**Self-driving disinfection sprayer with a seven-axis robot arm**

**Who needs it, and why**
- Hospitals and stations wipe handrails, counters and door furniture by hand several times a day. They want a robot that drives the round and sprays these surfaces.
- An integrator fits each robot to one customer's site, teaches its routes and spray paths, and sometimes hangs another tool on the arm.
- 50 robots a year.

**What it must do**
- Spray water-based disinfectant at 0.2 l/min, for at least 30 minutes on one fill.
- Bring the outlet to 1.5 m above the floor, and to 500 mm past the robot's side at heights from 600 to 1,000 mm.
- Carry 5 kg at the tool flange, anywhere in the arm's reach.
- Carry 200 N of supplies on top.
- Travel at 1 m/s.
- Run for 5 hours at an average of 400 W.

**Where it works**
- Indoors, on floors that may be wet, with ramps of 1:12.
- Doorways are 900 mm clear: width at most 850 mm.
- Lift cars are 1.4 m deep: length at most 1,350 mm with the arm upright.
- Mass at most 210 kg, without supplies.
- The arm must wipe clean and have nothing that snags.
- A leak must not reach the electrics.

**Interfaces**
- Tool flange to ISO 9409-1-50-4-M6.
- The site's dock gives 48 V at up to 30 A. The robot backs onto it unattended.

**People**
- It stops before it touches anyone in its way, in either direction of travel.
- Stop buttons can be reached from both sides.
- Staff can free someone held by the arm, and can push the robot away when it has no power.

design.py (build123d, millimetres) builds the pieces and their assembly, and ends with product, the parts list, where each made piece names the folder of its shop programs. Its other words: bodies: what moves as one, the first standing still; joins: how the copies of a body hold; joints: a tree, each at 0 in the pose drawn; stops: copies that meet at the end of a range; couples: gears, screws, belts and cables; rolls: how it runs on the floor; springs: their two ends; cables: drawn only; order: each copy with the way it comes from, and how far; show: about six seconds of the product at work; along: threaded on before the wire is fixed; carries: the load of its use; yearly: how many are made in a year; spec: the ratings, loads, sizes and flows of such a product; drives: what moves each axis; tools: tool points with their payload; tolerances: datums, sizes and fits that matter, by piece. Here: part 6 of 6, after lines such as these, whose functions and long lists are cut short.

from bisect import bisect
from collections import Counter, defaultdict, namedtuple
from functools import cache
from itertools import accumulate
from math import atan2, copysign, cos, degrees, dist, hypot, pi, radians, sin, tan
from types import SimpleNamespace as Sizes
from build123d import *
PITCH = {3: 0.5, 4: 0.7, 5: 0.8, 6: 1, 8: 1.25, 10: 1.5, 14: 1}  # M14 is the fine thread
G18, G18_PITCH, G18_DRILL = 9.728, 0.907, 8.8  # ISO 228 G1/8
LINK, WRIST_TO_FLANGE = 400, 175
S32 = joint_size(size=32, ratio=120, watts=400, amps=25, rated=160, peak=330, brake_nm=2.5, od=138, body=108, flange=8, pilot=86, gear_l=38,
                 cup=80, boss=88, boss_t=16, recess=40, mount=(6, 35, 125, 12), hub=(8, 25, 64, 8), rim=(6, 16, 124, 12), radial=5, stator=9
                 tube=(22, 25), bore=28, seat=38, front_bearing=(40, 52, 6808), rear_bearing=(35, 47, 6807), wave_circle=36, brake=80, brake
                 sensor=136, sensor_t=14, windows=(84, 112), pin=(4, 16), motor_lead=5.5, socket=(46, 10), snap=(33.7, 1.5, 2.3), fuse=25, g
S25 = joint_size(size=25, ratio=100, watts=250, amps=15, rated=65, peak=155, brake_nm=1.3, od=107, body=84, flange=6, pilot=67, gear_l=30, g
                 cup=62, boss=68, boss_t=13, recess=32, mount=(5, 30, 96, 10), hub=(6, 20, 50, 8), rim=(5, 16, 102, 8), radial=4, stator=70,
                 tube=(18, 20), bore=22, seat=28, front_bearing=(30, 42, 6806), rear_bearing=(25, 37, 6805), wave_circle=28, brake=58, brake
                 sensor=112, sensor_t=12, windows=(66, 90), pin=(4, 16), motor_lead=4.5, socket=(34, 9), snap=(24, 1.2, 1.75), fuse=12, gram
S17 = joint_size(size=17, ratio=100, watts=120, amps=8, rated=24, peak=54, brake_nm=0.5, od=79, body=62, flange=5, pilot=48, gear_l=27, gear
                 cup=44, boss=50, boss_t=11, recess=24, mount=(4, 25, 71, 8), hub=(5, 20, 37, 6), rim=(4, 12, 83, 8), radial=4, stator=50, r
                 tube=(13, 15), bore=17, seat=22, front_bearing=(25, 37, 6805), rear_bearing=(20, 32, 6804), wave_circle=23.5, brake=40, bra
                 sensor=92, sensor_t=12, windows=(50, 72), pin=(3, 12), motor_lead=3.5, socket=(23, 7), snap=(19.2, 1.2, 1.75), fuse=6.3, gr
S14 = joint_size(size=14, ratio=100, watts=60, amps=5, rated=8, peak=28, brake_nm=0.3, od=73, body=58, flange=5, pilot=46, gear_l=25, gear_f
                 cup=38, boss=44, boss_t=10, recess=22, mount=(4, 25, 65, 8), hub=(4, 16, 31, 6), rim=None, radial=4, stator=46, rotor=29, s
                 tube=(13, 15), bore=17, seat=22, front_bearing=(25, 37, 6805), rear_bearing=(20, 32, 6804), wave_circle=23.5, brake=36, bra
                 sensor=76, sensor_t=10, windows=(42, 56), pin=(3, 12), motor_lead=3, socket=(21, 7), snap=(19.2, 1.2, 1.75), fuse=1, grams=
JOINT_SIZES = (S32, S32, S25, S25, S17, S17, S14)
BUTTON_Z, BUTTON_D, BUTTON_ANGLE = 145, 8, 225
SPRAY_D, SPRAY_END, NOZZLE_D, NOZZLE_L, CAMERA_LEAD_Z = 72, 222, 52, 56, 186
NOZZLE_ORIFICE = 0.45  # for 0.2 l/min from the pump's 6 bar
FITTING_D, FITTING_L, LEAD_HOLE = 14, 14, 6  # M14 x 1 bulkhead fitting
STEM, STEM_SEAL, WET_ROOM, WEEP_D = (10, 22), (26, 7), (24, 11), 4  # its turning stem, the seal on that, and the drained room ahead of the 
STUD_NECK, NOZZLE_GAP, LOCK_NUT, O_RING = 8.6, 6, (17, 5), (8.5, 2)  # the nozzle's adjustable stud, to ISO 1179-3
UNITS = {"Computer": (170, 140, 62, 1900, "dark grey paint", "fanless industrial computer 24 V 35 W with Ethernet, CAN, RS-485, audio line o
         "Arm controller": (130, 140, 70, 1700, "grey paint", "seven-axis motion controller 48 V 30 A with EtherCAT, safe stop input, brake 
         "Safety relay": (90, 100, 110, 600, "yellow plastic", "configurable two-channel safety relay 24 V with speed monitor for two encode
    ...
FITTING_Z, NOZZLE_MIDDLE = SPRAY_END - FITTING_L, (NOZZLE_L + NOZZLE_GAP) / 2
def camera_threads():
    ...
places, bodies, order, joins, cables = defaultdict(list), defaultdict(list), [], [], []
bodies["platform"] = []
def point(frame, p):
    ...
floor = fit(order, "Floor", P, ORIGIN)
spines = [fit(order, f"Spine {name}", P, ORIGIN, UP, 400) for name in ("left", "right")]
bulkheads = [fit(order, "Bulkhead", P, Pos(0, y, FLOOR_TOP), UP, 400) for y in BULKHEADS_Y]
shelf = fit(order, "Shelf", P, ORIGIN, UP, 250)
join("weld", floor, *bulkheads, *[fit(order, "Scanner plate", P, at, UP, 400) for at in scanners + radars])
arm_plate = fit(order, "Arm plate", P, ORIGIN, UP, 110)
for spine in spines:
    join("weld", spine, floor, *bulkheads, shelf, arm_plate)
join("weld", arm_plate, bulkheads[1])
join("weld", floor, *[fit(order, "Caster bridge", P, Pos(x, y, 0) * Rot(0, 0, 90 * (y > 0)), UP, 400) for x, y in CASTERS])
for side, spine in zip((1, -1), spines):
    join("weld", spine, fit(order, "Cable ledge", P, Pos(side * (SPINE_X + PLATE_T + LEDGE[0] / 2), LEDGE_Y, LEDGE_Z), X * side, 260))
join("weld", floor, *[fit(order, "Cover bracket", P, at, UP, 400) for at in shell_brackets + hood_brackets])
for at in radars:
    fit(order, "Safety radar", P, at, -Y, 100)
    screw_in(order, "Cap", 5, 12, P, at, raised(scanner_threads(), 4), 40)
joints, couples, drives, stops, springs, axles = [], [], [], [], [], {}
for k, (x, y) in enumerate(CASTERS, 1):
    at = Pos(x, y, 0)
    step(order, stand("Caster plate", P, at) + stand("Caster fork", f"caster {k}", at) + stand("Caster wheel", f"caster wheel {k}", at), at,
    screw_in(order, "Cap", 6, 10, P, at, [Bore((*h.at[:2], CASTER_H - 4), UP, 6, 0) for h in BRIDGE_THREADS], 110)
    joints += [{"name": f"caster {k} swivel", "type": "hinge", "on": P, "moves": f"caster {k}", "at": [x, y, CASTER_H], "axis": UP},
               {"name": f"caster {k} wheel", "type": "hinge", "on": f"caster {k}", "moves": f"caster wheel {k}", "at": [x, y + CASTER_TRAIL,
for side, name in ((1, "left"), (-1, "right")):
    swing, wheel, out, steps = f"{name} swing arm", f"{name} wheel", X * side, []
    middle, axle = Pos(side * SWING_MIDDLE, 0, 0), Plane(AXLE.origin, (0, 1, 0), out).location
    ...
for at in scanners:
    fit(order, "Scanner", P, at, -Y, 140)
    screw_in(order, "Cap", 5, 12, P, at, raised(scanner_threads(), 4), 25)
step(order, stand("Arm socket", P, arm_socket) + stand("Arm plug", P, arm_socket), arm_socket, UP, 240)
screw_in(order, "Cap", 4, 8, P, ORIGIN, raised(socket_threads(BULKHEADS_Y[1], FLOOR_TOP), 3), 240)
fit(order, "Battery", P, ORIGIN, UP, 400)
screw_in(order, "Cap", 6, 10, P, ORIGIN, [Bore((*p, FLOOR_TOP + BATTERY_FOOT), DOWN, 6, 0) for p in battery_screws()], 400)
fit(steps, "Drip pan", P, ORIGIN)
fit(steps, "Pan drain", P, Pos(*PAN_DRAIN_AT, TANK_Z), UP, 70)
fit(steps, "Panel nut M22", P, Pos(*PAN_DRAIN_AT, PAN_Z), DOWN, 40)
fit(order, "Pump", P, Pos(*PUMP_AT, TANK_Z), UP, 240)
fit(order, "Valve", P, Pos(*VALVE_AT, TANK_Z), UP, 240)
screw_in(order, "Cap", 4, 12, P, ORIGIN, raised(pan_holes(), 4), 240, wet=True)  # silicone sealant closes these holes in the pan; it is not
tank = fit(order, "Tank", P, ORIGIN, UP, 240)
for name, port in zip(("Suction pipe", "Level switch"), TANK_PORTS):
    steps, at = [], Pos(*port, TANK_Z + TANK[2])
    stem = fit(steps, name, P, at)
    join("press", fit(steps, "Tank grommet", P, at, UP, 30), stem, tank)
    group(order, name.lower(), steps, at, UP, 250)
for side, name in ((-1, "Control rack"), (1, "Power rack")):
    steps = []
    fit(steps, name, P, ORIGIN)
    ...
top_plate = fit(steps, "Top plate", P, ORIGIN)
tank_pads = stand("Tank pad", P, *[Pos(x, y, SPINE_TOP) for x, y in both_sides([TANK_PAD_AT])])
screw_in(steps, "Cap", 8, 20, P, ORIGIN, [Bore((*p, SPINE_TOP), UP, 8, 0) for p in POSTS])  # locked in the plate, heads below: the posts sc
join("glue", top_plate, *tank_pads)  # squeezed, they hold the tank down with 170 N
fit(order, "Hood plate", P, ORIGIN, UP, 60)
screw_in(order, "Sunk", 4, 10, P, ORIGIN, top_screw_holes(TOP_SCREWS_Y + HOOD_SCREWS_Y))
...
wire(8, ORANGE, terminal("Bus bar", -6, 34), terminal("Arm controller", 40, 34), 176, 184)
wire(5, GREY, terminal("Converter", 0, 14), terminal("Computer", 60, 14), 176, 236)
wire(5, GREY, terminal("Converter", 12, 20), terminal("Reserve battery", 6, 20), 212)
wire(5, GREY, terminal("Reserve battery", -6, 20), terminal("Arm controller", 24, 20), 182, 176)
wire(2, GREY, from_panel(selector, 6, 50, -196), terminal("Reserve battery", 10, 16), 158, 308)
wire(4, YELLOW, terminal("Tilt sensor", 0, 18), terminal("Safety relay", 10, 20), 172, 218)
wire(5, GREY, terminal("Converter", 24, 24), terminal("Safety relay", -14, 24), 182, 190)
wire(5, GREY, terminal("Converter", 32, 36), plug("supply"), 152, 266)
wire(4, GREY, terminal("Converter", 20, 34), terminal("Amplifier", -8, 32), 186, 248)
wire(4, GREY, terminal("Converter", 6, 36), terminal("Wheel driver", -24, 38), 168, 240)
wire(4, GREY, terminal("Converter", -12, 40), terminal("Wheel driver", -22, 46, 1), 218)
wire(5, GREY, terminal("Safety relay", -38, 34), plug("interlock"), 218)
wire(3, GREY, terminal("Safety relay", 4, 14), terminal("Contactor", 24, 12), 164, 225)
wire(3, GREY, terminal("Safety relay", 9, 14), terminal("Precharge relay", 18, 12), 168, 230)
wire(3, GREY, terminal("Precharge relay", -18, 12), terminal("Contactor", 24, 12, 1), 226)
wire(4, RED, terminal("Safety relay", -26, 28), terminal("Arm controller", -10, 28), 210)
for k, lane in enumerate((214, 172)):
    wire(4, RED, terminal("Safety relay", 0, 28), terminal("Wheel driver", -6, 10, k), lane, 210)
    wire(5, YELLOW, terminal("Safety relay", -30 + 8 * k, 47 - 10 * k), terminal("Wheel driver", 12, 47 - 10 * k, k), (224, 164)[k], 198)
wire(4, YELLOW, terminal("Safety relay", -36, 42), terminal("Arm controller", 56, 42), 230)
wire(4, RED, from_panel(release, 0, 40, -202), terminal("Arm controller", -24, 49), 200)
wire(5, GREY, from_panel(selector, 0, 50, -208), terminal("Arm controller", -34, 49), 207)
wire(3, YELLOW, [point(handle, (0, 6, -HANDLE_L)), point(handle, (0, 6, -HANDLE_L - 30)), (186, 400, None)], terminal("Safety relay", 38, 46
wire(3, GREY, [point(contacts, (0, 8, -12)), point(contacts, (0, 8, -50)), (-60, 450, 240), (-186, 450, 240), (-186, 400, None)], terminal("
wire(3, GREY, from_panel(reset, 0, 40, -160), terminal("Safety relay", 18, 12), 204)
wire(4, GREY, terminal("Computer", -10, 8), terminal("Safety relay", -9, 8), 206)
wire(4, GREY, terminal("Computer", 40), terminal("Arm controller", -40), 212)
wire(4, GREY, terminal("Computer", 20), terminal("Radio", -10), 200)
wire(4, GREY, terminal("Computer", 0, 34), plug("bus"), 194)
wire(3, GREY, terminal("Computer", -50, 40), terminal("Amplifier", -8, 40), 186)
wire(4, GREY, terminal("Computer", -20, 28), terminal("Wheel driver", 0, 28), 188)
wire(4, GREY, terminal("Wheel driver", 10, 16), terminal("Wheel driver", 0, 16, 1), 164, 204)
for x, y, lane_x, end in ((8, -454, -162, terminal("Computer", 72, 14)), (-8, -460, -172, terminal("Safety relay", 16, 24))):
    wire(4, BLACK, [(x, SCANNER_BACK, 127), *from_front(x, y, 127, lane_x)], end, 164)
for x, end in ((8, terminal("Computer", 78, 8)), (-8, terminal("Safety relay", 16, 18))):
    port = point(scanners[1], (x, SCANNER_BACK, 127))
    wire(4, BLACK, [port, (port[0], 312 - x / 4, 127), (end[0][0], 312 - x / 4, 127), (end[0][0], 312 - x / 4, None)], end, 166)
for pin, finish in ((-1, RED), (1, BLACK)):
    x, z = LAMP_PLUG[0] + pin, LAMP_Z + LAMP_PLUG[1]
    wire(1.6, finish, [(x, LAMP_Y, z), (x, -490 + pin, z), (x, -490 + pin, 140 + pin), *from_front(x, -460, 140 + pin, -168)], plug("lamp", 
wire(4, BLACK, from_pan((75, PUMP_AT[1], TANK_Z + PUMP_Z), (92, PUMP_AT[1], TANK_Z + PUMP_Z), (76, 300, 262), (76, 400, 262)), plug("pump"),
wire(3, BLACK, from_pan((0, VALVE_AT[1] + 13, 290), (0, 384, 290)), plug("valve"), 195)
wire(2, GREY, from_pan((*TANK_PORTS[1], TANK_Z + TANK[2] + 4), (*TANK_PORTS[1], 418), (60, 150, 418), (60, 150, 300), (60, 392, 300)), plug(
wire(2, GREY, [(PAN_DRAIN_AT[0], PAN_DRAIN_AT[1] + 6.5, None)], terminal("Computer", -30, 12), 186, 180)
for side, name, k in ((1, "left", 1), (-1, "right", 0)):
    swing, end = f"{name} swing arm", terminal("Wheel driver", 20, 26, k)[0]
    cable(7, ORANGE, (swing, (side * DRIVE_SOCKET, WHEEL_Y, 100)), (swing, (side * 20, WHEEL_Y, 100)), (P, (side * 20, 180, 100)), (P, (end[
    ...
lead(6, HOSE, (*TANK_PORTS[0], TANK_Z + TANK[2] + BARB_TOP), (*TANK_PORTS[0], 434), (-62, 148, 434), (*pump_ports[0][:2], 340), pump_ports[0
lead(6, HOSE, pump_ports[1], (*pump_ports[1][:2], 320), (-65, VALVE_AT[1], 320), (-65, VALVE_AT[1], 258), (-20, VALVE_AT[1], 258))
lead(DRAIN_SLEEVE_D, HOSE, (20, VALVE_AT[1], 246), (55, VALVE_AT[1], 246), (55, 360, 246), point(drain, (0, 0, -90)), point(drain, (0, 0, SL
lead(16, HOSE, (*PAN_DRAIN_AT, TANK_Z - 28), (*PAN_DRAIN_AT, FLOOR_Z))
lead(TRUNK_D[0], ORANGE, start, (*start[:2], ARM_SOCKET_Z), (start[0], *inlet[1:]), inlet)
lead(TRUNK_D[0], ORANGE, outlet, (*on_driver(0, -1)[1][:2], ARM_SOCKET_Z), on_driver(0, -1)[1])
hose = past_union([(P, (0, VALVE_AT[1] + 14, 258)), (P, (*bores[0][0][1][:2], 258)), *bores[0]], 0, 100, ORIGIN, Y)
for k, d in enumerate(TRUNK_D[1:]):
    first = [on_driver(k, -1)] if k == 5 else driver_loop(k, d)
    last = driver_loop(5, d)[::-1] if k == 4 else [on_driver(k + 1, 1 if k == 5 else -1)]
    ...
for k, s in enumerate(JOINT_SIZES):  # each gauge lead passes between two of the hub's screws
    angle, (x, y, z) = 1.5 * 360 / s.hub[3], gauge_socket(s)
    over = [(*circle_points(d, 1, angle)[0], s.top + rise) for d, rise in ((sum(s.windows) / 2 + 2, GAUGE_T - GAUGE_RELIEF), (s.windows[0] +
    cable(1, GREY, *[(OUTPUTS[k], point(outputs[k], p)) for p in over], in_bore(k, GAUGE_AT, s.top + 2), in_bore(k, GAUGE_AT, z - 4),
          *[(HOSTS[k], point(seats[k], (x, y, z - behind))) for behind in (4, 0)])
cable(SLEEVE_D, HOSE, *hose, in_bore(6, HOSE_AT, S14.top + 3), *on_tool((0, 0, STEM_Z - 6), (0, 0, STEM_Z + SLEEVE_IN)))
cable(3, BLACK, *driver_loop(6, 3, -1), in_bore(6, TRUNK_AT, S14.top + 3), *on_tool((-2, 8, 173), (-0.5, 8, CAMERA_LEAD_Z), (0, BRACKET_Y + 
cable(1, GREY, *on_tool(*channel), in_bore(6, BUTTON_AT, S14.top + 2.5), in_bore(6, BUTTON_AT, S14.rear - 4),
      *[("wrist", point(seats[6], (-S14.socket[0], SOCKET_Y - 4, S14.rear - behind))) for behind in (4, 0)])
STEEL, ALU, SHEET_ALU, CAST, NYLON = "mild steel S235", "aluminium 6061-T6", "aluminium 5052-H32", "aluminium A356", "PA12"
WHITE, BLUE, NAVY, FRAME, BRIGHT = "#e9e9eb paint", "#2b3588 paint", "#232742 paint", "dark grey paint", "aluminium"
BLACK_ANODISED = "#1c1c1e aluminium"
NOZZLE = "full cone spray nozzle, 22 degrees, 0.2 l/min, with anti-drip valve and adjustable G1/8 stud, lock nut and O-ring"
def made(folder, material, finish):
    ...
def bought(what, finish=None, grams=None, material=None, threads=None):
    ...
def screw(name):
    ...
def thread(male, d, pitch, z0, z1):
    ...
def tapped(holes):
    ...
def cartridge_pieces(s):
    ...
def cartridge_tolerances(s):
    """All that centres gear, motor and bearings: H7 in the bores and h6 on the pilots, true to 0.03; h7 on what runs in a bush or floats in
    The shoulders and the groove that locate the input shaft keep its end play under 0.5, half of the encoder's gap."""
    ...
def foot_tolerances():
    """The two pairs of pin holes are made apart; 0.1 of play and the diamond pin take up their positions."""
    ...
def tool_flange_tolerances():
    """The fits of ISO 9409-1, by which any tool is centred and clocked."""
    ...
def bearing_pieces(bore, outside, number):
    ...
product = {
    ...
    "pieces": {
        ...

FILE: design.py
        "Guide button": bought("lit push button with M8 body", "#b0202c plastic", 2, threads=[thread(True, BUTTON_D, PITCH[BUTTON_D], 0, -4.5)]),
        "Tool dowel": bought("ISO2338 6x16"),
        "Camera bracket": made("camera_bracket", SHEET_ALU, "#303030 aluminium"),
        "Camera": bought("wireless camera 24 V 3 W with built-in antenna", "white plastic", 130, threads=tapped(camera_threads())),
        "Camera face": bought("wireless camera 24 V 3 W with built-in antenna", "black plastic", 8),
        "Spray body": made("spray_body", ALU, BLACK_ANODISED),
        "Spray body cord": bought("EPDM cord 11 mm, cut to 30", "black rubber", material="rubber EPDM"),
        "Hose fitting": bought("stainless rotary bulkhead push-in fitting M14 x 1 for 4 mm hose in a 5.5 mm sleeve, G1/8 inside", "stainless steel", 30,
                               threads=[thread(True, FITTING_D, PITCH[FITTING_D], 0, -FITTING_L), thread(False, G18, G18_PITCH, -FITTING_L, 9 - FITTING_L)]),
        "Lead grommet": bought("sealing grommet for a 3 mm lead in a 6 mm hole", "black rubber", material="rubber EPDM"),
        "Stem seal": bought(f"shaft seal {STEM[0]}x{STEM_SEAL[0]}x{STEM_SEAL[1]} with a stainless spring", "brown rubber", material="rubber FKM"),
        "Nozzle": bought(NOZZLE, "#f2a6c8 plastic", 80, material="PP"),
        "Nozzle stud": bought(NOZZLE, "stainless steel", 10, "stainless steel 316", [thread(True, G18, G18_PITCH, -1, -8), thread(True, G18, G18_PITCH, 1.5, NOZZLE_GAP)]),
        "Nozzle lock nut": bought(NOZZLE, "stainless steel", 6, "stainless steel 316", [thread(False, G18, G18_PITCH, 1.5, LOCK_NUT[1])]),
        "Nozzle O-ring": bought(NOZZLE, "brown rubber", material="rubber FKM"),
        "Nozzle cap": bought(NOZZLE, "#30181c plastic", 3),
        "Pedestal left": made("pedestal_left", NYLON, NAVY),
        "Pedestal right": made("pedestal_right", NYLON, NAVY),
        "Body left": made("body_left", "ABS", WHITE),
        "Body right": made("body_right", "ABS", WHITE),
        "Nose": made("nose", NYLON, WHITE),
        "Lens": made("lens", "resin", "#9fd8f8 plastic"),
        "Lamp board": made("lamp_board", "FR4", "white"),
        "Tapping screw": bought("TAPPING 2.9x9.5"),
        "Skirt left": made("skirt_left", "ABS", BLUE),
        "Skirt right": made("skirt_right", "ABS", BLUE),
        "Skirt lug": made("skirt_lug", "ABS", "black plastic"),
        "Skirt magnet": bought("MAGNET 15x10"),
        "Deck pad": bought("FOOT 20x6"),
        "Deck": made("deck", "ABS", WHITE),
        "Deck seal": bought("self-adhesive closed-cell EPDM foam strip 10 x 3", "white foam", material="foam"),
        "Hood seal": bought("self-adhesive closed-cell EPDM foam strip 10 x 8", "black foam", material="foam"),
        "Plate seal": bought("self-adhesive closed-cell EPDM foam strip 15 x 9", "black foam", material="foam"),
        "Tray post": made("tray_post", ALU, WHITE),
        "Tray support": made("tray_support", ALU, BLACK_ANODISED),
        "Tray": made("tray", "ABS", WHITE),
        "Filler plug": bought("vented silicone plug 25 mm", "white rubber", 9, material="silicone"),
        **{name: bought(unit[5], unit[4], unit[3]) for name, unit in UNITS.items()},
        **{name: piece for s in (S32, S25, S17, S14) for name, piece in cartridge_pieces(s).items()},
        **{name: piece for s in JOINT_SIZES for size in (s.front_bearing, s.rear_bearing) for name, piece in bearing_pieces(*size).items()},
        **{name: screw(name) for name in places if " screw M" in name},
        **{name: bought("EPDM cord 6.5 mm, cut flush with the cover", "white rubber", material="rubber EPDM") for name in places if " cord " in name},
    },
    "bodies": dict(bodies),
    "joins": joins,
    "joints": joints,
    "couples": couples,
    "stops": stops,
    "springs": springs,
    "drives": drives,
    "rolls": {"along": [0, -1, 0], "wheels": [["left wheel", "Tyre-1"], ["right wheel", "Tyre-2"], *[[f"caster {k} wheel", f"Caster wheel-{k}"] for k in (1, 2, 3, 4)]]},
    "tools": [{"on": "Tool flange-1", "at": point(tool, (0, 0, WRIST_TO_FLANGE)), "payload_kg": 5}],
    "carries": [{"on": ["Tray-1"], "newtons": 200}],
    "tolerances": {**foot_tolerances(), **tool_flange_tolerances(), **{name: sizes for s in (S32, S25, S17, S14) for name, sizes in cartridge_tolerances(s).items()}},
    "cables": cables,
    "order": order,
    "show": [{"move": {"roll": 500}, "seconds": 1.2},
             {"move": {"J1": 92, "J2": 20, "J3": 25, "J4": -30, "J5": -25, "J6": 30, "J7": 30}, "seconds": 1.5},
             {"move": {"J1": -92, "J2": 10, "J3": -25, "J4": -15, "J5": 25, "J6": 40, "J7": -30}, "seconds": 2.4},
             {"move": {"J1": -20, "J2": -30, "J3": 0, "J4": -45, "J5": 0, "J6": -10, "J7": 0}, "seconds": 1.2},
             {"move": {"J1": 0, "J2": 0, "J4": 0, "J6": 0, "roll": 0}, "seconds": 1.2}],
    "spec": {"grams": 185000, "volts": 48, "watts": 400, "run_hours": 5,
             "flows": [{"of": "water", "bar": 6, "in": point(tool, (0, 0, FITTING_Z - 2)), "out": point(tool, (0, NOZZLE_D / 2 + 4.5, SPRAY_END + NOZZLE_MIDDLE)), "bore": NOZZLE_ORIFICE}]},
}
